**Hand-over after the customer visit: mantel alarm clock**

The customer sells retirement gifts and club awards. They want a mantel alarm clock whose face seems to float in a see-through field, with the traditional look of study furniture. They print a name or crest below the face. Volume is 20,000 a year.

What they need:

- Hours, minutes, seconds and alarm time on one face, with at least 65 mm of dial showing. Dust must stay off it.
- A see-through field below the face, at least 95 wide x 40 high, that regular dusting will not scratch.
- At most 175 wide, 195 high and 50 deep, to suit their gift carton. At most 500 g with the cell, for their postage band.
- One 1.5 V AA cell (IEC LR6: up to 14.5 across, 49.2 to 50.5 long), changed without a tool. All controls at the back.
- It stays upright on a 10 degree slope, since it may end up on a sloping desk.
- It survives a hand leaning on top (100 N), a finger wiping the face (20 N) and being pulled by its back (50 N).
- The face stays firm and upright while the controls are worked and the cell is changed.
- Heated rooms, 30 to 70% humidity, all year round.
- The working clock should come as one unit that we can put into other awards later.

Cost aim: 12 euros or less leaving our works, packing excluded. They will not pay for precious looks that are precious all through.

We are an ordinary clock and giftware maker. We have assembly benches, a moulding shop, wood machining, presses, a lathe section and a spray line. Outside we can call on toolmakers, printers, foundries, platers, glaziers, foam and felt converters, engravers, and wholesalers of clock parts and fixings.

## Design

**What has to float, and in what**

The see-through field drives the layout. A face on a wooden board with a printed plinth below would be simple, but nothing would float. Gluing a dial to the front of a clear sheet leaves the bare movement in view from an angle and gives no unit to reuse. So I put a complete round clock through a hole in a clear pane, and hold the pane in a wooden frame: a base, two columns and a top rail.

The pane is glass, because acrylic would scratch under the duster. At 119 x 162 with a 78 hole, 4 mm glass weighs 145 g. Going to 6 mm adds 73 g, and the clock, which I estimate at 447 g, would pass 500 g. So it is 4 mm float glass, bought cut, ground, drilled and only then toughened, because a pull on the clock's back would bring plain float close to its limit. The hole leaves 20.5 mm of glass at each side, well over the two thicknesses a glazier wants.

The hole comes from the movement. I buy a snap-in alarm movement with cell bay, buzzer, knobs and switch, because making gears would sink the cost aim. Its usual case is 56 x 56 x 16 with 4 mm corners, so it measures 75.9 across the corners and passes a 78 hole. A 90 mm bezel covers that hole and shows the whole 74.4 mm dial. The columns stand 109 apart, and with the clock's centre 103.5 above the table, 48.5 mm of clear glass is left below the bezel.

**The frame**

Solid mahogany would look right and cost too much. Beech, stained and lacquered red-brown, gives the look. Base and rail are 159 x 41 boards, 9.5 and 10.5 thick, routed with 5 mm rounded edges. Their grooves stop where the columns cover them, so no groove end shows.

The columns are cut from one reeded moulding, 20.5 x 27. The groove lies on the centre line and the back is reeded like the front, so one piece turned half round serves both sides. The price is that the pane must stand in the middle of the depth.

The grooves are 4.5 wide for 4 mm glass. The glass enters each column by 5 and has 1 mm of room beyond. Even if a whole 20.5 column moved by 3% over the seasons, that is 0.6 mm. Clear silicone beds the pane.

Two 6 x 25 dowels join each column to the rail, so the top shows no screws. Two 3 x 30 screws come up through the base into each column. Two fixings at each end keep a column from twisting.

A hand on the rail loads a 109 mm span. Counting only the 6.5 mm of wood above the groove, 100 N bends it by about 0.25 mm. The glass has 1 mm above it and stays unloaded.

**Gripping thin glass**

A push-in rubber ring would have only 4 mm of glass edge to hold, and a 50 N pull would rest on friction. I clamp instead. The housing's flange bears on the front of the pane, its 77 mm spigot centres it in the hole, and a rear cup is drawn up behind by three screws, against a sponge washer.

The washer is firm EPDM sponge, 87 x 81 x 3, squeezed by 1 mm so that it takes up the scatter of the glass. At that squeeze I reckon on 110 to 145 kPa, and over 792 mm² this gives 87 to 115 N. Against rocking, 87 N x 42.6 mm holds 3,700 Nmm. The cup's 90 mm collar surrounds the washer and hides its edge.

At the worst sizes, and with the sponge tired, the clamp alone could let the insert rock when the cell door is shut. The round hole has no key either. So a ring of neutral-cure silicone, pressed in from behind, fills the 0.5 gap between the spigot and the glass. The clamp holds the insert while it cures.

**Depth**

With the pane in the middle, 18.5 mm remains between the glass and the back of the boards. The movement, the cup's wall and 5 mm knobs need more. Deeper boards would cover it but add wood for something nobody sees from the front. I let the cup stand 4 mm behind the frame, for 45 in all. Knobs and switch sit in a 4 mm recess, their tips 0.8 and 0.3 below the cup's back, so the clock can be pushed against a wall.

**The face**

Four hands have to pass each other in little depth. From the dial up they are alarm, hour, minute and seconds, with at least 0.42 between neighbours and 1.1 from the seconds hand to the lens. The lens is moulded in acrylic, 2 mm thick. As a plate resting on a 38 mm radius it sags about 0.6 under 20 N, so 0.5 is left.

The three lower hands are stamped from 0.38 aluminium and painted. Each has a drawn collar, pressed 0.06 tight on its tube down to a shoulder. The seconds hand is moulded in acetal, light enough for a stepping motor. The dial is die-cut from 0.8 white ABS sheet with 60 engraved ticks, and a notch keeps twelve upright.

A turned brass bezel would spend the budget on its surface. Bezel, cup and cell door are ABS, metallised under gold lacquer. The housing is white ABS, and its inner wall frames the dial. The deep walls of bezel, housing and cup have about 1 degree of draft, and the catches are shaped to come out without slides. The bezel's three lugs have 45 degree backs: they strip off the core, and they pull the bezel down on the lens.

**Changing the cell**

A screwed door would need a tool. Mine has a tongue above and a V-shaped latch below, with a lip for a fingernail. Four ledges in the cup's opening stop it from being pushed in. A sponge strip on the door presses the movement home and lifts the door when it is freed. With the door off, a finger has about 16 x 9.8 beside the cell.

**Putting it together**

1. Dowel and glue the columns to the rail in a squaring jig.
2. Slide the pane up from below, screw on the base, and stick on the felt pads.
3. Snap the movement into the housing and tape on the dial. Turn until the alarm trips, then press on all the hands at twelve.
4. Blow out the dust and snap on lens and bezel.
5. Put the insert through the pane and press the silicone into the gap round its spigot from behind. Lay the washer in the cup, and screw the cup on with twelve held upright.
6. Fit the cell and the door.

**Check against the brief**

- **Size:** met, 159 x 175.5 x 45 where 175 x 195 x 50 is allowed.
- **Mass:** met by estimate, about 447 g of the 500; weigh the first samples.
- **Dial and field:** met, 74.4 mm of dial for the 65 asked, and 109 x 48.5 of clear glass for 95 x 40.
- **Dust and scratching:** the lens covers the dial, but nothing is sealed, so dust is to be tested. The field is glass: met. The acrylic lens will scratch sooner.
- **Indications, cell and controls:** four hands, a door that opens without a tool and controls at the back: met. That every AA cell fits is not shown yet. I drew the bay 53 x 15 for cells up to 50.5 x 14.5, but it is a guess, to be measured on a sample movement before tools are cut. Only 3.2 mm of each knob stands above the recess floor, so the grip is to be tried.
- **Slope:** I estimate the weight 88 high and 1.8 behind the middle. The pads reach the base's rear edge at 20.5, so it tips at atan(18.7/88) = 12 degrees. Pads set 5 mm in would give under 9. To be confirmed by test.
- **Hand on top:** met by the sum above, which uses 0.25 of the 1 mm over the glass. The same 6.5 mm of wood sees about 10 MPa, and beech breaks at roughly 100.
- **Finger on lens:** the lens clears the hands, but the pane carries the 20 N too, about 7 MPa by the next sum: to be tested. The clock must be held meanwhile, since 0.8 N at that height tips it.
- **Pull on the back:** to be tested. Ignoring the side grooves, 50 N puts 1,850 Nmm on the glass beside the hole. Over a modulus of 41 x 4²/6 = 109 mm³ that is 17 MPa, and more at the hole's edge. Plain float is usually allowed less than 20 and breaks into blades, so the pane is toughened: that is usually allowed about 50, and breaks into crumbs. Before release the glazier has to confirm that so small a pane with so wide a hole can be toughened, and it costs more.
- **Firm, upright face:** met by estimate, with the silicone's hold on ABS to be tested. With glass, sponge and mouldings all at their worst, I estimate only 30 N of clamp, or 1,300 Nmm. If the sponge then loses half its force, 650 Nmm is left, and shutting the door, at roughly 800 Nmm, could rock the insert. The silicone makes up for it. Counted 2 mm deep round the 78 hole and at 0.1 MPa, about a tenth of what such a sealant usually bears, it adds π x 39² x 2 x 0.1 = 950 Nmm. That makes 1,600 in all, twice what the door asks. Against turning, where the clamp has only friction, the ring holds 1,900 Nmm, or 95 N at the switch, 20 mm from the middle. The price is that the insert must be cut free to leave its pane.
- **Humidity:** met by the groove room, 1 mm for 0.6 of movement.
- **Reusable unit:** met, for 4 mm panels with a 78 hole and 23 mm of room behind.
- **Cost:** not costed, so the 12 euros are open. Before release the bought parts, mouldings, finishes and bench work have to be priced at 20,000 a year, with the tools shared out over them. The bought movement, stained beech and gilded ABS serve the cost aim.

Other trade-offs I accept:

- The washer is squeezed least at six o'clock, where the latch leaves no place for a screw.
- The minute hand grips only about 0.7 mm of tube and relies on its shoulder to sit square.
- The engraved ticks are white on white and read by shadow.
- I have guessed the movement's shafts, cell bay, contacts, knobs and switch; their sizes and places must be checked on a sample before tools are cut, those for the hands included.

design.py (build123d, millimetres) builds the pieces and their assembly, and ends with product, the parts list, where each made piece names the folder of its shop programs. Its other words: bodies: what moves as one, the first standing still; joins: how the copies of a body hold; joints: a tree, each at 0 in the pose drawn; holds_by: the pair that keeps a setting, or hand, or load; flexible: thin and springy; stops: copies that meet at the end of a range; order: each copy with the way it comes from, and how far; show: about six seconds of the product at work; yearly: how many are made in a year; spec: the ratings, loads, sizes and flows of such a product; turn: leaves its place by turning.

FILE: design.py
"""Mantel alarm clock: a gold quartz insert clamped in a glass pane, in a frame of lacquered wood."""
import math

from build123d import *


ON = (Align.CENTER, Align.CENTER, Align.MIN)
UNDER = (Align.CENTER, Align.CENTER, Align.MAX)

# Frame
BOARD_L, BOARD_W, BASE_T, RAIL_T = 159, 41, 9.5, 10.5  # base and top rail
EDGE_R, CORNER_R = 5, 1.5
COLUMN_L, COLUMN_W, COLUMN_D, COLUMN_X = 155, 20.5, 27, 64.75
COLUMN_SIDE = 20  # flat between the front and back reeds; the back is like the front
REED_W, REED_RISE, SIDE_REED_R = 9.5, 2, 5
PANE_T, PANE_HOLE = 4, 78
PANE_ROOM, GROOVE_W = 1, PANE_T + 0.5
COLUMN_GROOVE, BOARD_GROOVE = 6, 4  # depths
PANE_W = 2 * (COLUMN_X - COLUMN_W / 2 + COLUMN_GROOVE - PANE_ROOM)
PANE_H = COLUMN_L + 2 * BOARD_GROOVE - PANE_ROOM
GROOVE_L = PANE_W + 2 * PANE_ROOM + GROOVE_W
FIXING_Y = 6.5  # two dowels above and two screws below each column
FIXINGS = [(-COLUMN_X, -FIXING_Y), (-COLUMN_X, FIXING_Y), (COLUMN_X, FIXING_Y), (COLUMN_X, -FIXING_Y)]
WOOD_DOWEL_D, WOOD_DOWEL_L, DOWEL_IN_RAIL = 6, 25, 6.5
WOOD_DOWEL_FLUTES, WOOD_DOWEL_FLUTE_R, WOOD_DOWEL_CHAMFER = 12, 0.4, 1
RAIL_BORE, COLUMN_BORE = DOWEL_IN_RAIL + 0.5, WOOD_DOWEL_L - DOWEL_IN_RAIL + 1.5
SCREW_D, SCREW_L, SCREW_SUNK = 3, 30, 0.2
SCREW_CLEAR, SCREW_SINK, PILOT_D, PILOT_DEEP = 3.4, 2 * (SCREW_D + SCREW_SUNK), 2.2, 21.5
PAD_D, PAD_T, PAD_X = 10, 0.5, 72.5
PAD_Y = (BOARD_W - PAD_D) / 2  # out to the base's edges, against tipping
BASE_TOP = PAD_T + BASE_T
RAIL_Z = BASE_TOP + COLUMN_L
PANE_Z = BASE_TOP - BOARD_GROOVE
CENTRE_Z = 103.5

# Insert: z runs from the pane's front face toward the viewer, and twelve o'clock is +y
WALL, THIN_WALL, ROOT_R, DRAFT, PLAY = 1.5, 1.2, 0.4, 1, 0.2
SLOPE = math.tan(math.radians(DRAFT))
BEZEL_D, BEZEL_FACE_D, BEZEL_OPENING = 90, 82, 76
BEZEL_H, BEZEL_SKIRT, BEZEL_LIP, BEZEL_STEP = 8.5, 5.5, 1, 0.5
# The bezel's lugs snap behind the housing's flange and stay sprung by LUG_PRESS.
# Their backs slope at 45 degrees, to strip off the core and to draw the lip down on the lens
LUGS, LUG_ARC, LUG_DEEP, LUG_Z, LUG_LAND, LUG_PRESS = 3, 16, 0.7, 2, 0.3, 0.15
LUG_R = BEZEL_D / 2 - WALL - LUG_DEEP
LENS_D, LENS_T = 80, 2
LENS_Z = BEZEL_H - BEZEL_LIP - LENS_T
FLANGE_R, FLANGE_T = BEZEL_D / 2 - WALL - PLAY, 3
SPIGOT_R, SPIGOT_WALL = PANE_HOLE / 2 - 0.5, 1
DIAL_D, DIAL_T, DIAL_HOLE = 74.4, 0.8, 6.4  # cut from sheet; a little small, to lie within the pane's hole
KEY_W, KEY_DEEP = 3, 0.8  # a notch in the dial's rim at three o'clock keeps twelve upright
TICKS, HOURS, TICK_R, TICK_FLAT = 60, 12, 19.7, 0.05
MINUTE_TICK, HOUR_TICK = (1.7, 0.45), (2.8, 1)  # length, width

# Bought snap-in alarm movement: the usual flat-backed 56 x 56 x 16 case for one AA cell; its bay, shafts, knobs and switch are guessed
CASE_W, CASE_D, CASE_R, NOSE_D = 56, 16, 4, 8
ALARM_TUBE, HOUR_TUBE, MINUTE_TUBE, SECONDS_PIN = 5, 3.5, 2.2, 1
SHAFT_PLAY, SHAFT_ROOT, SHAFT_SHOULDER, SHAFT_CHAMFER = 0.2, 3, 0.15, 0.15
CELL_D, CELL_L, SHORTEST_CELL = 14.3, 50.3, 49.2  # IEC LR6 (AA), 49.2 to 50.5 long
CELL_Y, BAY_L, BAY_W, FINGER_W, FINGER_DEEP = -19, 53, 15, 20, 12
CONTACT_T, CONTACT_W, CONTACT_PRESS = 0.15, 6, 0.25  # each leaf is pressed so far by the shortest cell
KNOB_D, KNOB_H, KNOB_STEM, KNOB_X, KNOB_Y = 9, 5, 3, 16, 16
SLIDER_W, SLIDER_H, SLIDER_Y, SLIDER_TRAVEL = 4, 5.5, 20, 4
SECONDS_RATIO, HOURS_RATIO, TIME_KNOB_RATIO, ALARM_KNOB_RATIO = 60, 12, 2 / 3, 4  # the gears inside it

# Depths, from the floor of the cup's recess, which is flush with the back of base and rail
BACK_ROOM = 0.3  # the cup seats on the bosses, clear of the movement
RECESS_Z, RECESS_DEEP = -(BOARD_W + PANE_T) / 2, 4
CUP_BACK_Z = RECESS_Z - RECESS_DEEP
CUP_FLOOR_Z = CUP_BACK_Z + WALL
BACK_Z = RECESS_Z + WALL + BACK_ROOM
FLOOR_Z = BACK_Z + CASE_D
DIAL_Z = FLOOR_Z + THIN_WALL
CELL_Z = BACK_Z + BAY_W - CELL_D / 2

# Hooks, ribs and bosses behind the housing
HOOK_W, HOOK_BARB, HOOK_NOSE, HOOK_WINDOW = 8, 0.8, 2.2, 2.2
HOOK_X, HOOK_Z = CASE_W / 2 + PLAY, BACK_Z - PLAY
RIB_L, RIB_T, RIB_H = 36, 1.2, 3
BOSS_D, BOSS_H, BOSS_PILOT, BOSS_R, BOSS_ANGLES = 4.8, 9, 1.75, 34.5, (90, 200, 340)
BOSS_Z = FLOOR_Z - BOSS_H
BOSS_PLACES = [Rot(Z=angle) * Pos(X=BOSS_R) for angle in BOSS_ANGLES]

# Rear cup: its rim is a collar that holds and hides the gasket
CUP_D, CUP_EDGE_R, RIM_D, RIM_GAP = 84, 2.5, 90, 0.5
# The gasket is firm EPDM sponge (ASTM D1056 2A4, 90 to 120 kPa at 25%). It takes up the scatter of the glass,
# lies on the cup's seat with its whole width, and clamps the pane with about 100 N
GASKET_D, GASKET_BORE, GASKET_T, GASKET_SQUEEZE = 87, CUP_D - 2 * WALL, 3, 1
CUP_RIM_Z, SEAT_Z = -PANE_T - RIM_GAP, -PANE_T - GASKET_T + GASKET_SQUEEZE
WELL_D, WELL_HOLE, CUP_SCREW_D, CUP_SCREW_L = 5.4, 2.7, 2.2, 9.5
RECESS_W = 24  # knobs and switch stand in a recess, below the cup's back
SOUND_D, SOUND_R, SOUND_Y = 1.6, 3, 10

# Cell door: x runs down from the insert's middle, and z = 0 is its inner face
DOOR_L, DOOR_W, DOOR_R, DOOR_X, TONGUE_W, TONGUE_L = 55, 30, 8, 1, 30, 1.6
LATCH_W, LATCH_T, LATCH_L, LATCH_BEND, LATCH_X = 16, 1.1, 9.5, 0.6, 36  # it catches at LATCH_X, under the floor of the scoop
BARB_W, BARB_DEEP, BARB_L, BARB_Y, LIP_W, LIP_L, SCOOP_DEEP = 3, 0.7, 5.5, 6, 8, 1, 3
LEDGE_W, LEDGE_L, LEDGE_PITCH = 5, 3, 36  # four ledges of the cup, clear of tongue and latch, stop the door from sinking in
CUSHION_L, CUSHION_W, CUSHION_T, CUSHION_X = 30, 5.5, 6, 5  # foam on the door: it holds door and movement tight, and throws the door open

# Hands: each points along +y, with its face at z = 0
HAND_T, HAND_GRIP = 0.38, 0.06
ALARM_COLLAR, HOUR_COLLAR, MINUTE_COLLAR = 0.9, 0.8, 0.5  # as high as the metal in each bore gives
STEM_W, POINT_W = 1.1, 0.6
ALARM_Z, ALARM_HUB, ALARM_L, ALARM_W = -1.8, 7, 18, 0.7
HOUR_Z, HOUR_HUB, HOUR_L = -0.2, 7.2, 19.5
SPADE_Y, SPADE_D, SPADE_L, SPADE_EYE, SPADE_EYE_L = 12.8, 5.2, 4.5, 2, 2.3
MINUTE_Z, MINUTE_HUB, MINUTE_L = 1.1, 6.6, 34
LOOP_Y, LOOP_W, LOOP_L, LOOP_EYE = 22, 2.5, 13, (1.3, 4.4)
SECONDS_Z, SECONDS_CAP, SECONDS_L, SECONDS_TAIL = 4.4, 6.2, 24.5, 7
SECONDS_T, SECONDS_W = 1, 1
SOCKET_D, SOCKET_L, SOCKET_BORE, SOCKET_GRIP = 2.6, 1.8, 1.2, 0.1
ALARM_AT, HOUR_AT, MINUTE_AT, SECONDS_AT = 341, 311.5, 134, 224  # degrees clockwise from twelve


def blind_hole(d, deep):
    """A drilled hole from z = 0 down, with the point of the drill."""
    with BuildPart() as hole:
        with BuildSketch(Plane.XZ):
            Polygon((0, 0), (0, -deep - 0.3 * d), (d / 2, -deep), (d / 2, 0), align=None)
        revolve(axis=Axis.Z)
    return hole.part


def turned(*profile):
    """The solid that a list of (radius, z) sweeps about z."""
    with BuildPart() as solid:
        with BuildSketch(Plane.XZ):
            Polygon(*profile, align=None)
        revolve(axis=Axis.Z)
    return solid.part


def circles_at(builder, z):
    """The round edges at one height, smallest first."""
    return builder.edges().filter_by(GeomType.CIRCLE).filter_by_position(Axis.Z, z - 0.01, z + 0.01).sort_by(SortBy.RADIUS)


def drafted_bar(profile, width, root, tip, bend=0, grow=0):
    """A list of (x, z), as wide as given at z = root, and narrowing toward z = tip; its top may be rounded, and the whole grown."""
    half = width / 2 - SLOPE * abs(tip - root)
    with BuildPart() as bar:
        with BuildSketch(Plane.XZ):
            Polygon(*profile, align=None)
            if bend:
                fillet(vertices().group_by(Axis.Y)[-1], bend)
            if grow:
                offset(amount=grow)
        extrude(amount=width, both=True)
        with BuildSketch(Plane.YZ):
            Polygon((-width / 2, root), (width / 2, root), (half, tip), (-half, tip), align=None)
        extrude(amount=BEZEL_D, both=True, mode=Mode.INTERSECT)
    return bar.part


def make_base():
    with BuildPart() as base:
        Box(BOARD_L, BOARD_W, BASE_T, align=ON)
        fillet(edges().group_by(Axis.Z)[-1], EDGE_R)
        with BuildSketch():
            RectangleRounded(BOARD_L, BOARD_W, CORNER_R)
        extrude(amount=BASE_T, mode=Mode.INTERSECT)
        with BuildSketch(Plane.XY.offset(BASE_T)):
            SlotOverall(GROOVE_L, GROOVE_W)
        extrude(amount=-BOARD_GROOVE, mode=Mode.SUBTRACT)
        with Locations(*[Location(at, (180, 0, 0)) for at in FIXINGS]):
            CounterSinkHole(SCREW_CLEAR / 2, SCREW_SINK / 2, counter_sink_angle=90)
    return base.part


def make_top_rail():
    with BuildPart() as rail:
        Box(BOARD_L, BOARD_W, RAIL_T, align=ON)
        fillet(edges().filter_by(Plane.XY), EDGE_R)
        with BuildSketch():
            RectangleRounded(BOARD_L, BOARD_W, CORNER_R)
        extrude(amount=RAIL_T, mode=Mode.INTERSECT)
        with BuildSketch():
            SlotOverall(GROOVE_L, GROOVE_W)
        extrude(amount=BOARD_GROOVE, mode=Mode.SUBTRACT)
        with Locations(*FIXINGS):
            Cylinder(WOOD_DOWEL_D / 2, RAIL_BORE, align=ON, mode=Mode.SUBTRACT)
    return rail.part


def column_section():
    """Three reeds in front and behind, and the groove for the pane toward +x."""
    side, valley = COLUMN_W / 2, COLUMN_D / 2 - REED_RISE
    with BuildSketch() as section:
        with BuildLine():
            Polyline((-side, COLUMN_SIDE / 2), (-side, 0), (side, 0), (side, COLUMN_SIDE / 2))
            RadiusArc((-side, COLUMN_SIDE / 2), (-REED_W / 2, valley), SIDE_REED_R)
            ThreePointArc((-REED_W / 2, valley), (0, COLUMN_D / 2), (REED_W / 2, valley))
            RadiusArc((REED_W / 2, valley), (side, COLUMN_SIDE / 2), SIDE_REED_R)
        make_face()
        mirror(about=Plane.XZ)
        with Locations((side, 0)):
            Rectangle(2 * COLUMN_GROOVE, GROOVE_W, mode=Mode.SUBTRACT)
    return section.sketch


def make_column():
    with BuildPart() as column:
        extrude(column_section(), COLUMN_L, dir=(0, 0, 1))
        with Locations((0, -FIXING_Y, COLUMN_L), (0, FIXING_Y, COLUMN_L)):
            add(blind_hole(WOOD_DOWEL_D, COLUMN_BORE), mode=Mode.SUBTRACT)
        with Locations((0, -FIXING_Y), (0, FIXING_Y)):
            add(blind_hole(PILOT_D, PILOT_DEEP), rotation=(180, 0, 0), mode=Mode.SUBTRACT)
    return column.part


def make_pane():
    with BuildPart() as pane:
        with BuildSketch(Plane.XZ):
            Rectangle(PANE_W, PANE_H, align=(Align.CENTER, Align.MIN))
            with Locations((0, CENTRE_Z - PANE_Z)):
                Circle(PANE_HOLE / 2, mode=Mode.SUBTRACT)
        extrude(amount=PANE_T / 2, both=True)
    return pane.part


def make_pad():
    with BuildPart() as pad:
        Cylinder(PAD_D / 2, PAD_T, align=ON)
    return pad.part


def make_bezel():
    """Its skirt stands just clear of the pane, so that its lip bears on the lens."""
    outer, inner, face, seat = BEZEL_D / 2, BEZEL_D / 2 - WALL, BEZEL_FACE_D / 2, LENS_D / 2 + PLAY
    lean = SLOPE * BEZEL_SKIRT
    with BuildPart() as bezel:
        with BuildSketch(Plane.XZ):
            Polygon((outer, PLAY), (outer - lean, BEZEL_SKIRT), (face, BEZEL_H - BEZEL_STEP), (face, BEZEL_H),
                    (BEZEL_OPENING / 2, BEZEL_H), (BEZEL_OPENING / 2, BEZEL_H - BEZEL_LIP), (seat, BEZEL_H - BEZEL_LIP),
                    (seat, LENS_Z + LENS_T / 2), (inner - lean, BEZEL_SKIRT - BEZEL_LIP), (inner, PLAY), align=None)
            fillet(vertices().filter_by_position(Axis.Y, BEZEL_SKIRT - BEZEL_LIP, BEZEL_SKIRT), BEZEL_LIP)
        revolve(axis=Axis.Z)
        with BuildSketch(*[Rot(Z=360 * k / LUGS) * Plane.XZ.location for k in range(LUGS)]):
            Polygon((inner, PLAY), (inner, LUG_Z + LUG_DEEP), (LUG_R, LUG_Z), (LUG_R, LUG_Z - LUG_LAND), align=None)
        revolve(axis=Axis.Z, revolution_arc=LUG_ARC)
    return bezel.part


def make_lens():
    with BuildPart() as lens:
        Cylinder(LENS_D / 2, LENS_T, align=ON)
    return lens.part


def hook_window():
    """The room under a hook's barb, open through the housing's floor."""
    side, ledge = HOOK_X, HOOK_Z
    profile = [(side - HOOK_WINDOW, DIAL_Z), (side - HOOK_BARB, ledge), (side, ledge), (side + SLOPE * (DIAL_Z - ledge), DIAL_Z)]
    return drafted_bar(profile, HOOK_W, DIAL_Z, ledge - HOOK_NOSE)


def make_housing():
    bore, step, ramp = SPIGOT_R - SPIGOT_WALL, LUG_R - PLAY, LUG_Z - PLAY - LUG_PRESS
    side, ledge = HOOK_X, HOOK_Z
    tip = ledge - HOOK_NOSE
    hook = [(side, DIAL_Z), (side, ledge), (side - HOOK_BARB, ledge), (side - HOOK_BARB, ledge - 0.5),
            (side + 0.2, tip), (side + 1, tip), (side + WALL, DIAL_Z)]
    with BuildPart() as housing:
        with BuildSketch(Plane.XZ):  # floor, the white wall round the dial, and the flange that bears on the pane
            Polygon((NOSE_D / 2 + PLAY, FLOOR_Z), (SPIGOT_R + SLOPE * FLOOR_Z, FLOOR_Z), (SPIGOT_R, 0),
                    (step, 0), (step, ramp), (FLANGE_R, ramp + FLANGE_R - step),
                    (FLANGE_R, FLANGE_T), (FLANGE_R - SPIGOT_WALL, FLANGE_T), (step - THIN_WALL, WALL),
                    (SPIGOT_R + 2 * SLOPE * LENS_Z, WALL), (SPIGOT_R + SLOPE * LENS_Z, LENS_Z),
                    (bore + SLOPE * LENS_Z, LENS_Z), (bore + SLOPE * DIAL_Z, DIAL_Z), (NOSE_D / 2 + PLAY, DIAL_Z), align=None)
        revolve(axis=Axis.Z)
        with Locations((bore, 0, DIAL_Z)):
            Box(2 * KEY_DEEP, KEY_W, DIAL_T, align=ON)
        with PolarLocations(0, 2):
            add(drafted_bar(hook, HOOK_W, DIAL_Z, tip))
            add(hook_window(), mode=Mode.SUBTRACT)
        with BuildSketch(Plane.XY.offset(FLOOR_Z)):  # ribs keep the movement from turning
            with GridLocations(0, 2 * side + RIB_T, 1, 2):
                Rectangle(RIB_L, RIB_T)
        extrude(amount=-RIB_H, taper=DRAFT / 2)
        with Locations(*[Pos(Z=FLOOR_Z) * place for place in BOSS_PLACES]):
            Cone(BOSS_D / 2 - SLOPE * BOSS_H, BOSS_D / 2, BOSS_H, align=UNDER)
            Cone(BOSS_PILOT / 2 + 0.04, BOSS_PILOT / 2 - 0.04, BOSS_H, align=UNDER, mode=Mode.SUBTRACT)
        roots = [edge for edge in circles_at(housing, FLOOR_Z) if abs(edge.radius - BOSS_D / 2) < 0.01]
        fillet([*roots, circles_at(housing, 0)[0], circles_at(housing, WALL)[0]], ROOT_R)
    return housing.part


def dial_outline():
    with BuildSketch() as outline:
        Circle(DIAL_D / 2)
        with Locations((DIAL_D / 2, 0)):
            Rectangle(2 * KEY_DEEP, KEY_W + PLAY, mode=Mode.SUBTRACT)
    return outline.sketch


def make_dial():
    with BuildPart() as dial:
        extrude(dial_outline(), DIAL_T)
        Hole(DIAL_HOLE / 2)
        for k in range(TICKS):  # engraved as right-angled vees
            length, width = MINUTE_TICK if k % (TICKS // HOURS) else HOUR_TICK
            with BuildSketch(Plane.XY.offset(DIAL_T)), Locations(Rot(Z=360 * k / TICKS) * Pos(X=TICK_R + length / 2)):
                SlotOverall(length, width)
            extrude(amount=(TICK_FLAT - width) / 2, taper=45, mode=Mode.SUBTRACT)
    return dial.part


def alarm_blade():
    with BuildSketch() as blade:
        Circle(ALARM_HUB / 2)
        SlotCenterPoint((0, ALARM_L / 2), (0, ALARM_L - ALARM_W / 2), ALARM_W)
    return blade.sketch


def hour_blade():
    neck = (POINT_W / 2, SPADE_Y + SPADE_L)
    shoulder = Vector(0, SPADE_Y) + Vector(SPADE_D / 2, 0).rotate(Axis.Z, 45)
    with BuildSketch() as blade:
        with BuildLine():
            TangentArc(shoulder, neck, tangent=(-1, 1))
            Polyline(neck, (POINT_W / 2, HOUR_L), (0, HOUR_L), (0, SPADE_Y), shoulder)
        make_face()
        mirror(about=Plane.YZ)
        Circle(HOUR_HUB / 2)
        Rectangle(STEM_W, SPADE_Y, align=(Align.CENTER, Align.MIN))
        with Locations((0, SPADE_Y)):
            Circle(SPADE_D / 2)
        with BuildSketch(mode=Mode.SUBTRACT):  # the drop-shaped eye
            r = SPADE_EYE / 2
            flank = Vector(r, 0).rotate(Axis.Z, math.degrees(math.asin(r / SPADE_EYE_L)))
            with Locations((0, SPADE_Y + 0.2)):
                Circle(r)
                Polygon((-flank.X, flank.Y), (flank.X, flank.Y), (0, SPADE_EYE_L), align=None)
            fillet(vertices().sort_by(Axis.Y)[-1], 0.2)
    return blade.sketch


def minute_blade():
    start, end = (STEM_W / 2, LOOP_Y - LOOP_L / 2), (POINT_W / 2, LOOP_Y + LOOP_L / 2)
    with BuildSketch() as blade:
        with BuildLine():
            Spline(start, (LOOP_W / 2, LOOP_Y), end, tangents=[(0, 1)] * 3)
            Polyline(end, (POINT_W / 2, MINUTE_L), (0, MINUTE_L), (0, 0), (STEM_W / 2, 0), start)
        make_face()
        mirror(about=Plane.YZ)
        Circle(MINUTE_HUB / 2)
        with Locations((0, LOOP_Y)):
            Ellipse(LOOP_EYE[0] / 2, LOOP_EYE[1] / 2, mode=Mode.SUBTRACT)
    return blade.sketch


def stamped_hand(blade, tube, collar):
    bore = tube - HAND_GRIP
    with BuildPart() as hand:
        extrude(blade, HAND_T, dir=(0, 0, -1))
        Cylinder((bore + HAND_T) / 2, HAND_T + collar, align=UNDER)
        Hole(bore / 2)
    return hand.part


def make_alarm_hand():
    return stamped_hand(alarm_blade(), ALARM_TUBE, ALARM_COLLAR)


def make_hour_hand():
    return stamped_hand(hour_blade(), HOUR_TUBE, HOUR_COLLAR)


def make_minute_hand():
    return stamped_hand(minute_blade(), MINUTE_TUBE, MINUTE_COLLAR)


def make_seconds_hand():
    with BuildPart() as hand:
        with BuildSketch():
            Circle(SECONDS_CAP / 2)
            SlotCenterPoint((0, SECONDS_L / 2), (0, SECONDS_L - SECONDS_W / 2), SECONDS_W)
            SlotCenterPoint((0, -SECONDS_TAIL / 2), (0, STEM_W / 2 - SECONDS_TAIL), STEM_W)
        extrude(amount=-SECONDS_T)
        with Locations((0, 0, -SECONDS_T)):
            Cone(SOCKET_D / 2 - SLOPE * SOCKET_L, SOCKET_D / 2, SOCKET_L, align=UNDER)
        with BuildSketch(Plane.XY.offset(-SECONDS_T)):  # the pin bottoms in a straight bore, whose three flats grip it
            Circle(SOCKET_BORE / 2)
            RegularPolygon((SECONDS_PIN - SOCKET_GRIP) / 2, 3, major_radius=False, mode=Mode.INTERSECT)
        extrude(amount=-SOCKET_L, mode=Mode.SUBTRACT)
    return hand.part


def make_gasket():
    with BuildPart() as gasket:
        Cylinder(GASKET_D / 2, GASKET_T, align=ON)
        Hole(GASKET_BORE / 2)
    return gasket.part

def recess(grow=0):
    """The room round knobs and switch, from the cup's back inward."""
    with BuildPart() as room:
        with BuildSketch(Plane.XY.offset(CUP_BACK_Z)), Locations((0, KNOB_Y)):
            SlotCenterToCenter(2 * KNOB_X, RECESS_W + 2 * grow)
        extrude(amount=RECESS_DEEP + grow, taper=2 * DRAFT)
        fillet(edges().group_by(Axis.Z)[-1], WALL / 2 + grow)
    return room.part


def scoop(grow=0):
    """The room for a thumb behind the door's latch, open through the cup's edge."""
    with BuildPart() as room:
        with Locations((0, -LATCH_X, CUP_BACK_Z)):
            Box(LATCH_W + 2 * (PLAY + grow), CUP_D / 2 - LATCH_X, SCOOP_DEEP + grow, align=(Align.CENTER, Align.MAX, Align.MIN))
    return room.part

def door_opening():
    """The room for the door, down to its ledges; the notch for its latch lets a finger in beside the cell."""
    with BuildPart() as room:
        with BuildSketch(Plane.XY.offset(CUP_BACK_Z)):
            with Locations((0, -DOOR_X - DOOR_W / 2)):
                RectangleRounded(DOOR_L + 2 * PLAY, DOOR_W + 2 * PLAY, DOOR_R + PLAY)
            with Locations((0, -LATCH_X)):
                Rectangle(LATCH_W + 2 * PLAY, DOOR_W, align=(Align.CENTER, Align.MIN))
        extrude(amount=WALL + PLAY)
    return room.part


def make_rear_cup():
    rim, drum, shoulder = RIM_D / 2, CUP_D / 2, SEAT_Z - WALL
    collar, back = rim - SLOPE * (CUP_RIM_Z - shoulder), drum - SLOPE * (shoulder - CUP_BACK_Z)
    well_h = BOSS_Z - CUP_FLOOR_Z
    with BuildPart() as cup:
        with BuildSketch(Plane.XZ):
            Polygon((0, CUP_BACK_Z), (back, CUP_BACK_Z), (drum, shoulder), (collar, shoulder), (rim, CUP_RIM_Z), (rim - THIN_WALL, CUP_RIM_Z),
                    (collar - THIN_WALL, SEAT_Z), (drum - WALL, SEAT_Z), (back - WALL, CUP_FLOOR_Z), (0, CUP_FLOOR_Z), align=None)
            for z, r in ((CUP_BACK_Z, CUP_EDGE_R), (CUP_FLOOR_Z, CUP_EDGE_R - WALL), (shoulder, THIN_WALL)):
                fillet(vertices().filter_by_position(Axis.Y, z - 0.01, z + 0.01).sort_by(Axis.X)[-1], r)
        revolve(axis=Axis.Z)
        with Locations(*[Pos(Z=BOSS_Z) * place for place in BOSS_PLACES]):  # screw wells, which seat on the bosses
            Cone(WELL_D / 2 + THIN_WALL + SLOPE * well_h, WELL_D / 2 + THIN_WALL, well_h, align=UNDER)
            Cylinder(WELL_HOLE / 2, WALL, align=UNDER, mode=Mode.SUBTRACT)
            with Locations((0, 0, -WALL)):
                Cone(WELL_D / 2 + SLOPE * well_h, WELL_D / 2, well_h, align=UNDER, mode=Mode.SUBTRACT)
        fillet(circles_at(cup, CUP_FLOOR_Z)[:len(BOSS_PLACES)], ROOT_R)
        with BuildPart():  # the scoop's walls, which end within the cup's own
            add(scoop(WALL))
            with Locations((0, 0, CUP_BACK_Z + WALL / 2)):
                Cylinder(back - WALL / 2, CASE_D, align=ON, mode=Mode.INTERSECT)
        add(recess(WALL))
        add([recess(), scoop()], mode=Mode.SUBTRACT)
        with BuildSketch(Plane.XY.offset(RECESS_Z)):  # openings for knobs, switch and buzzer
            with Locations((-KNOB_X, KNOB_Y), (KNOB_X, KNOB_Y)):
                Circle(KNOB_D / 2 + 1)
            with Locations((0, SLIDER_Y)):
                RectangleRounded(SLIDER_W + SLIDER_TRAVEL + 2, SLIDER_W + 2, 1)
            with Locations((0, SOUND_Y)):
                Circle(SOUND_D / 2)
                with PolarLocations(SOUND_R, 6):
                    Circle(SOUND_D / 2)
        extrude(amount=WALL, mode=Mode.SUBTRACT)
        with Locations((0, -DOOR_X - DOOR_W / 2, CUP_FLOOR_Z)), GridLocations(LEDGE_PITCH, DOOR_W + 2 * PLAY, 2, 2):  # the door's seat
            Box(LEDGE_W, LEDGE_L, WALL, align=ON)
        add(door_opening(), mode=Mode.SUBTRACT)
    return cup.part


def latch_slot(grow=0):
    """The V between the two legs of the door's latch; grown by their thickness, it is their outside."""
    root, tab, bend = DOOR_X + DOOR_W, LATCH_X - PLAY - LATCH_T, DOOR_X + DOOR_W + SLOPE * LATCH_L
    profile = [(root, 0), (tab, 0), (tab, SCOOP_DEEP), (bend + 2 * LATCH_BEND, LATCH_L), (bend, LATCH_L)]
    return drafted_bar(profile, LATCH_W, 0, LATCH_L + 2 * LATCH_T, LATCH_BEND, grow)


def make_cell_door():
    """Flush with the cup. A tongue holds its upper edge, and a V-shaped latch the lower: its round heel swings in clear of the cup."""
    tab, tip = LATCH_X - PLAY, LATCH_X + BARB_DEEP
    barb = [(tab - LATCH_T / 2, SCOOP_DEEP), (tip, SCOOP_DEEP), (tip, SCOOP_DEEP + 0.3), (tab - 2.5 * LATCH_T, SCOOP_DEEP + BARB_L)]
    with BuildPart() as door:
        add(latch_slot(LATCH_T))
        with Locations((0, -BARB_Y), (0, BARB_Y)):
            add(drafted_bar(barb, BARB_W, SCOOP_DEEP, SCOOP_DEEP + BARB_L))
        add(latch_slot(), mode=Mode.SUBTRACT)
        with BuildSketch():
            with Locations((DOOR_X + DOOR_W / 2, 0)):
                RectangleRounded(DOOR_W, DOOR_L, DOOR_R)
            with Locations((tab - LATCH_T, 0)):  # thumb tab, and between the barbs a lip to lift it by
                Rectangle(LATCH_T, LATCH_W, align=(Align.MIN, Align.CENTER))
                Rectangle(LATCH_T + LIP_L, LIP_W, align=(Align.MIN, Align.CENTER))
        extrude(amount=-WALL)
        with Locations((DOOR_X - TONGUE_L, 0)):
            Box(TONGUE_L + THIN_WALL, TONGUE_W, THIN_WALL, align=(Align.MIN, Align.CENTER, Align.MIN))
    return door.part


def make_cushion():
    with BuildPart() as cushion:
        Box(CUSHION_W, CUSHION_L, CUSHION_T, align=ON)
    return cushion.part


def make_movement():
    with BuildPart() as case:
        Box(CASE_W, CASE_W, CASE_D, align=UNDER)
        fillet(edges().filter_by(Axis.Z), CASE_R)
        Cylinder(NOSE_D / 2, THIN_WALL - PLAY, align=ON)
        Cylinder((ALARM_TUBE + SHAFT_PLAY) / 2 + SHAFT_SHOULDER, 2 * SHAFT_ROOT, mode=Mode.SUBTRACT)
        with Locations((0, CELL_Y, -CASE_D)):  # the bay, and a gap in its outer wall for a finger
            Box(BAY_L, BAY_W, BAY_W, align=ON, mode=Mode.SUBTRACT)
            Box(FINGER_W, BAY_W, FINGER_DEEP, align=(Align.CENTER, Align.MAX, Align.MIN), mode=Mode.SUBTRACT)
        with BuildSketch(Plane.XY.offset(-CASE_D)):
            with Locations((-KNOB_X, KNOB_Y), (KNOB_X, KNOB_Y)):
                Circle((KNOB_STEM + SHAFT_PLAY) / 2)
            with Locations((0, SLIDER_Y)):
                Rectangle(SLIDER_W + SLIDER_TRAVEL, SLIDER_W + SHAFT_PLAY)
            with Locations((0, SOUND_Y)):  # the buzzer's mouth
                Circle(SOUND_R + SOUND_D / 2)
        extrude(amount=SHAFT_ROOT, mode=Mode.SUBTRACT)
    return case.part


def make_tube(d, tip, collar, inner):
    """One of the movement's nested tubes, to z = tip of the insert; its hand is pressed down to a shoulder."""
    r, bore, seat = d / 2, (inner + SHAFT_PLAY) / 2, tip - HAND_T - collar
    root, shank = FLOOR_Z - SHAFT_ROOT, r + SHAFT_SHOULDER
    return turned((bore, root), (shank, root), (shank, seat), (r, seat), (r, tip - SHAFT_CHAMFER), (r - SHAFT_CHAMFER, tip), (bore, tip))


def make_seconds_pin():
    r, root, tip = SECONDS_PIN / 2, FLOOR_Z - SHAFT_ROOT, SECONDS_Z - SECONDS_T
    return turned((0, root), (r, root), (r, tip - SHAFT_CHAMFER), (r - SHAFT_CHAMFER, tip), (0, tip))


def make_knob():
    with BuildPart() as knob:
        with BuildSketch(Plane.XY.offset(-0.5)):
            Circle(KNOB_D / 2)
            with PolarLocations(KNOB_D / 2, 12):
                Circle(0.5, mode=Mode.SUBTRACT)
        extrude(amount=0.5 - KNOB_H)
        Cylinder(KNOB_STEM / 2, 2 * SHAFT_ROOT)
    return knob.part


def make_alarm_switch():
    with BuildPart() as slider:
        with Locations((0, 0, SHAFT_ROOT)):
            Box(SLIDER_W, SLIDER_W, SHAFT_ROOT + SLIDER_H, align=UNDER)
    return slider.part


def make_cell_contact():
    """A folded strip of the movement at each end of the bay; its bowed leaf is drawn free, further in than a cell lets it stand."""
    wall, crest, reach = BAY_L / 2, SHORTEST_CELL / 2 - CONTACT_PRESS, BAY_W / 2 - 1
    path = [(wall - CONTACT_T, -reach), (crest, -1), (crest, 1), (wall - 3 * CONTACT_T, reach)]
    with BuildPart() as leaf:
        with BuildSketch(Plane.XZ):
            Polygon(*path, *[(x + CONTACT_T, z) for x, z in reversed(path)], align=None)
            with Locations((wall, -reach)):
                Rectangle(CONTACT_T, reach + CELL_D / 2, align=(Align.MAX, Align.MIN))
        extrude(amount=CONTACT_W / 2, both=True)
    return leaf.part


def make_cell():
    r = CELL_D / 2
    return turned((0, 0), (r - 0.4, 0), (r, 0.5), (r, CELL_L - 1.7), (r - 0.4, CELL_L - 1.2), (2.55, CELL_L - 1.2), (2.55, CELL_L), (0, CELL_L))


def make_wood_dowel_dowel():
    with BuildPart() as dowel:
        with BuildSketch():
            Circle(WOOD_DOWEL_D / 2)
            for k in range(WOOD_DOWEL_FLUTES):
                a = 2 * math.pi * (k + 0.5) / WOOD_DOWEL_FLUTES
                with Locations((WOOD_DOWEL_D / 2 * math.cos(a), WOOD_DOWEL_D / 2 * math.sin(a))):
                    Circle(WOOD_DOWEL_FLUTE_R, mode=Mode.SUBTRACT)
        extrude(amount=WOOD_DOWEL_L / 2, both=True)
        with BuildPart(mode=Mode.INTERSECT):  # a wider rod whose chamfers trim the ends
            Cylinder(WOOD_DOWEL_D / 2 + 1, WOOD_DOWEL_L)
            chamfer(edges().filter_by(GeomType.CIRCLE), WOOD_DOWEL_CHAMFER + 1)
    return dowel.part


def make_wood_screw():
    r = SCREW_D / 2
    with BuildPart() as screw:
        add(turned((0, 0), (0, -SCREW_L), (0.1, -SCREW_L), (r, 1.2 * SCREW_D - SCREW_L), (r, -r), (SCREW_D, 0)))
        for turn in (0, 90):
            Box(SCREW_D, 0.7, 1, rotation=(0, 0, turn), align=UNDER, mode=Mode.SUBTRACT)
    return screw.part


def make_cup_screw():
    r, head, high = CUP_SCREW_D / 2, 2.1, 1.8
    with BuildPart() as screw:
        add(turned((0, high), (0, -CUP_SCREW_L), (0.2, -CUP_SCREW_L), (r, 0.8 * CUP_SCREW_D - CUP_SCREW_L), (r, 0), (head, 0), (head, 1), (1.4, high)))
        with Locations((0, 0, high)):
            for turn in (0, 90):
                Box(CUP_SCREW_D, 0.5, 1, rotation=(0, 0, turn), align=UNDER, mode=Mode.SUBTRACT)
    return screw.part


INSERT = Location((0, -PANE_T / 2, CENTRE_Z), (90, 0, 0))
DOOR = INSERT * Pos(Z=CUP_FLOOR_Z) * Rot(Z=-90)
FLIP = Rot(180, 0, 0)

if __name__ == "__main__":
    column, dowel, wood_screw, pad = make_column(), make_wood_dowel_dowel(), make_wood_screw(), make_pad()
    knob, contact, cup_screw = make_knob(), make_cell_contact(), make_cup_screw()
    bay = INSERT * Pos(0, CELL_Y, CELL_Z)
    assembly = Compound(children=[
        Pos(Z=PAD_T) * make_base(),  # Base-1
        Pos(-COLUMN_X, 0, BASE_TOP) * column,  # Column-1
        Pos(COLUMN_X, 0, BASE_TOP) * Rot(Z=180) * column,  # Column-2
        Pos(Z=RAIL_Z) * make_top_rail(),  # Top rail-1
        Pos(Z=PANE_Z) * make_pane(),  # Pane-1
        *[Pos(x, y, RAIL_Z + DOWEL_IN_RAIL - WOOD_DOWEL_L / 2) * dowel for x, y in FIXINGS],  # Dowel
        *[Pos(x, y, PAD_T + SCREW_SUNK) * FLIP * wood_screw for x, y in FIXINGS],  # Wood screw
        *[place * pad for place in GridLocations(2 * PAD_X, 2 * PAD_Y, 2, 2)],  # Pad
        INSERT * make_housing(),  # Housing-1
        INSERT * make_bezel(),  # Bezel-1
        INSERT * Pos(Z=LENS_Z) * make_lens(),  # Lens-1
        INSERT * Pos(Z=DIAL_Z) * make_dial(),  # Dial-1
        INSERT * Pos(Z=ALARM_Z) * Rot(Z=-ALARM_AT) * make_alarm_hand(),  # Alarm hand-1
        INSERT * Pos(Z=HOUR_Z) * Rot(Z=-HOUR_AT) * make_hour_hand(),  # Hour hand-1
        INSERT * Pos(Z=MINUTE_Z) * Rot(Z=-MINUTE_AT) * make_minute_hand(),  # Minute hand-1
        INSERT * Pos(Z=SECONDS_Z) * Rot(Z=-SECONDS_AT) * make_seconds_hand(),  # Seconds hand-1
        INSERT * Pos(Z=SEAT_Z) * make_gasket(),  # Gasket-1
        INSERT * make_rear_cup(),  # Rear cup-1
        *[INSERT * place * Pos(Z=BOSS_Z - WALL) * FLIP * cup_screw for place in BOSS_PLACES],  # Cup screw
        DOOR * make_cell_door(),  # Cell door-1
        DOOR * Pos(X=CUSHION_X) * make_cushion(),  # Cushion-1
        INSERT * Pos(Z=FLOOR_Z) * make_movement(),  # Movement-1
        INSERT * make_tube(ALARM_TUBE, ALARM_Z, ALARM_COLLAR, HOUR_TUBE + 2 * SHAFT_SHOULDER),  # Alarm tube-1
        INSERT * make_tube(HOUR_TUBE, HOUR_Z, HOUR_COLLAR, MINUTE_TUBE + 2 * SHAFT_SHOULDER),  # Hour tube-1
        INSERT * make_tube(MINUTE_TUBE, MINUTE_Z, MINUTE_COLLAR, SECONDS_PIN),  # Minute tube-1
        INSERT * make_seconds_pin(),  # Seconds pin-1
        INSERT * Pos(-KNOB_X, KNOB_Y, BACK_Z) * knob,  # Time knob-1
        INSERT * Pos(KNOB_X, KNOB_Y, BACK_Z) * knob,  # Alarm knob-1
        INSERT * Pos(-SLIDER_TRAVEL / 2, SLIDER_Y, BACK_Z) * make_alarm_switch(),  # Alarm switch-1
        *[bay * Rot(Z=turn) * contact for turn in (0, 180)],  # Cell contact
        bay * Pos(X=-CELL_L / 2) * Rot(Y=90) * make_cell(),  # Cell-1
    ])

LACQUER = "#642a2b paint"  # stain under a tinted satin lacquer
GOLD = "gold"  # vacuum metallised under a gold lacquer
MOVEMENT = "quartz alarm clock movement 56 x 56 x 16, snap-in, 1.5 V AA, with buzzer"
UP, DOWN, FRONT, REAR = [0, 0, 1], [0, 0, -1], [0, -1, 0], [0, 1, 0]


def four(name):
    return [f"{name}-{n}" for n in range(1, 5)]


def hinge(name, x=0, y=0, **more):
    """A shaft of the movement; a positive turn is clockwise as seen from the front."""
    return {"name": name, "type": "hinge", "on": "frame", "moves": name, "at": [x, 0, CENTRE_Z + y], "axis": REAR, **more}


def motion_work(turn):
    """The movement's gears carry the hour tube and the time knob along with the minute tube."""
    return {"minutes": turn, "hours": turn / HOURS_RATIO, "time knob": turn * TIME_KNOB_RATIO}


product = {
    "name": "Wood and glass mantel alarm clock",
    "yearly": 20000,
    "pieces": {
        "Base": {"folder": "base", "material": "beech", "finish": LACQUER},
        "Column": {"folder": "column", "material": "beech", "finish": LACQUER},
        "Top rail": {"folder": "top_rail", "material": "beech", "finish": LACQUER},
        "Pad": {"folder": "pad", "material": "felt", "finish": "black felt"},
        "Housing": {"folder": "housing", "material": "ABS", "finish": "white plastic"},
        "Bezel": {"folder": "bezel", "material": "ABS", "finish": GOLD},
        "Lens": {"folder": "lens", "material": "acrylic", "finish": "clear"},
        "Dial": {"folder": "dial", "material": "ABS", "finish": "white plastic"},
        "Alarm hand": {"folder": "alarm_hand", "material": "aluminium 5052-H32", "finish": "#cfc9a8 paint"},
        "Hour hand": {"folder": "hour_hand", "material": "aluminium 5052-H32", "finish": "black paint"},
        "Minute hand": {"folder": "minute_hand", "material": "aluminium 5052-H32", "finish": "black paint"},
        "Seconds hand": {"folder": "seconds_hand", "material": "acetal (POM)", "finish": "black plastic"},
        "Gasket": {"folder": "gasket", "material": "foam", "finish": "white foam"},  # firm EPDM sponge 2A4
        "Rear cup": {"folder": "rear_cup", "material": "ABS", "finish": GOLD},
        "Cell door": {"folder": "cell_door", "material": "ABS", "finish": GOLD},
        "Cushion": {"folder": "cushion", "material": "foam", "finish": "black foam"},
        "Pane": {"bought": f"toughened float glass {PANE_W:g} x {PANE_H} x {PANE_T}, edges ground, hole {PANE_HOLE}", "material": "glass", "finish": "clear", "grams": 145},
        "Dowel": {"bought": "wood dowel 6 x 25, beech, fluted", "material": "beech", "finish": "beech", "grams": 0.47},
        "Wood screw": {"bought": f"WOOD {SCREW_D}x{SCREW_L}"},
        "Cup screw": {"bought": f"TAPPING {CUP_SCREW_D}x{CUP_SCREW_L}"},
        "Cell": {"bought": "CELL AA", "grams": 23},
        "Movement": {"bought": MOVEMENT, "material": "ABS", "finish": "black plastic", "grams": 28},
        "Alarm tube": {"bought": MOVEMENT, "material": "acetal (POM)", "finish": "black plastic", "grams": 0.1},
        "Hour tube": {"bought": MOVEMENT, "material": "acetal (POM)", "finish": "black plastic", "grams": 0.1},
        "Minute tube": {"bought": MOVEMENT, "material": "acetal (POM)", "finish": "black plastic", "grams": 0.1},
        "Seconds pin": {"bought": MOVEMENT, "material": "stainless steel 304", "finish": "stainless steel", "grams": 0.07},
        "Time knob": {"bought": MOVEMENT, "material": "ABS", "finish": "black plastic", "grams": 0.3},
        "Alarm knob": {"bought": MOVEMENT, "material": "ABS", "finish": "black plastic", "grams": 0.3},
        "Alarm switch": {"bought": MOVEMENT, "material": "ABS", "finish": "black plastic", "grams": 0.1},
        "Cell contact": {"bought": MOVEMENT, "material": "spring steel", "finish": "nickel", "grams": 0.2, "flexible": True},
    },
    "bodies": {
        "frame": ["Base-1"],
        "seconds": ["Seconds pin-1", "Seconds hand-1"],
        "minutes": ["Minute tube-1", "Minute hand-1"],
        "hours": ["Hour tube-1", "Hour hand-1"],
        "alarm": ["Alarm tube-1", "Alarm hand-1"],
        "time knob": ["Time knob-1"],
        "alarm knob": ["Alarm knob-1"],
        "switch": ["Alarm switch-1"],
    },
    "joins": [
        *[[dowel, "Top rail-1", "glue"] for dowel in four("Dowel")],
        *[[dowel, f"Column-{n // 2 + 1}", "glue"] for n, dowel in enumerate(four("Dowel"))],
        *[[pad, "Base-1", "glue"] for pad in four("Pad")],  # self-adhesive
        ["Pane-1", "Base-1", "glue"],  # dabs of clear silicone in the grooves, which are not drawn
        ["Housing-1", "Pane-1", "glue"],  # a ring of neutral-cure silicone round the spigot, which is not drawn
        ["Dial-1", "Housing-1", "glue"],  # double-sided tape, which is not drawn
        ["Movement-1", "Housing-1", "snap"],
        ["Bezel-1", "Housing-1", "snap"],
        ["Cell door-1", "Rear cup-1", "snap"],
        ["Cushion-1", "Cell door-1", "glue"],  # self-adhesive
        ["Alarm hand-1", "Alarm tube-1", "press"],
        ["Hour hand-1", "Hour tube-1", "press"],
        ["Minute hand-1", "Minute tube-1", "press"],
        ["Seconds hand-1", "Seconds pin-1", "press"],
    ],
    "joints": [
        hinge("seconds"), hinge("minutes"), hinge("hours"),
        hinge("alarm", holds_by=["Alarm tube-1", "Movement-1"]),
        hinge("time knob", -KNOB_X, KNOB_Y), hinge("alarm knob", KNOB_X, KNOB_Y),
        {"name": "switch", "type": "slide", "on": "frame", "moves": "switch", "at": [0, -PANE_T / 2 - BACK_Z, CENTRE_Z + SLIDER_Y],
         "axis": [1, 0, 0], "range": [0, SLIDER_TRAVEL], "holds_by": ["Alarm switch-1", "Movement-1"]},
    ],
    "stops": [{"joint": "switch", "at": at, "between": ["Alarm switch-1", "Movement-1"]} for at in (0, SLIDER_TRAVEL)],
    "order": [
        {"put": ["Column-1", "Column-2"]},  # in a squaring jig
        {"put": four("Dowel"), "from": UP, "travel": 30},
        {"put": ["Top rail-1"], "from": UP, "travel": 15},
        {"put": ["Pane-1"], "from": DOWN, "travel": 165},
        {"put": ["Base-1"], "from": DOWN, "travel": 15},
        {"put": four("Wood screw"), "from": DOWN, "travel": 35},
        {"put": four("Pad"), "from": DOWN, "travel": 5},
        {"group": "insert", "steps": [
            {"put": ["Housing-1"]},
            {"put": ["Movement-1", "Alarm tube-1", "Hour tube-1", "Minute tube-1", "Seconds pin-1", "Time knob-1", "Alarm knob-1",
                     "Alarm switch-1", "Cell contact-1", "Cell contact-2"], "from": REAR, "travel": 30},
            *[{"put": [f"{name}-1"], "from": FRONT, "travel": 20}
              for name in ("Dial", "Alarm hand", "Hour hand", "Minute hand", "Seconds hand", "Lens", "Bezel")],
        ]},
        {"put": ["@insert"], "from": FRONT, "travel": 55},
        {"group": "cup", "steps": [{"put": ["Rear cup-1"]}, {"put": ["Gasket-1"], "from": FRONT, "travel": 10}]},
        {"put": ["@cup"], "from": REAR, "travel": 30},
        {"put": [f"Cup screw-{n + 1}" for n in range(len(BOSS_PLACES))], "from": REAR, "travel": 25},
        {"put": ["Cell-1"], "from": REAR, "travel": 25},
        {"group": "door", "steps": [{"put": ["Cell door-1"]}, {"put": ["Cushion-1"], "from": FRONT, "travel": 15}]},
        {"put": ["@door"], "path": [[0, 0.7, -TONGUE_L], [0, 20, 0]],  # tongue first, then swung shut
         "turn": {"at": [0, BOARD_W / 2 + RECESS_DEEP, CENTRE_Z - DOOR_X], "axis": [1, 0, 0], "angle": 25}},
    ],
    "show": [
        {"move": {"switch": SLIDER_TRAVEL}, "seconds": 0.4},
        {"move": {"seconds": 360, **motion_work(360 / SECONDS_RATIO)}, "seconds": 2.5, "steady": True},
        {"move": motion_work(360), "seconds": 2},
        {"move": {"switch": 0}, "seconds": 0.4},
        {"move": {"alarm": -130, "alarm knob": 130 * ALARM_KNOB_RATIO}, "seconds": 1.2},
    ],
    "spec": {"size": [BOARD_L, BOARD_W + RECESS_DEEP, RAIL_Z + RAIL_T], "volts": 1.5,
             "loads": [{"on": "Top rail-1", "newtons": 100, "way": DOWN},  # a hand leans on it
                       {"on": "Lens-1", "newtons": 20, "way": REAR},  # a finger wipes it
                       {"on": "Rear cup-1", "newtons": 50, "way": REAR}]},  # it is pulled by its back
}
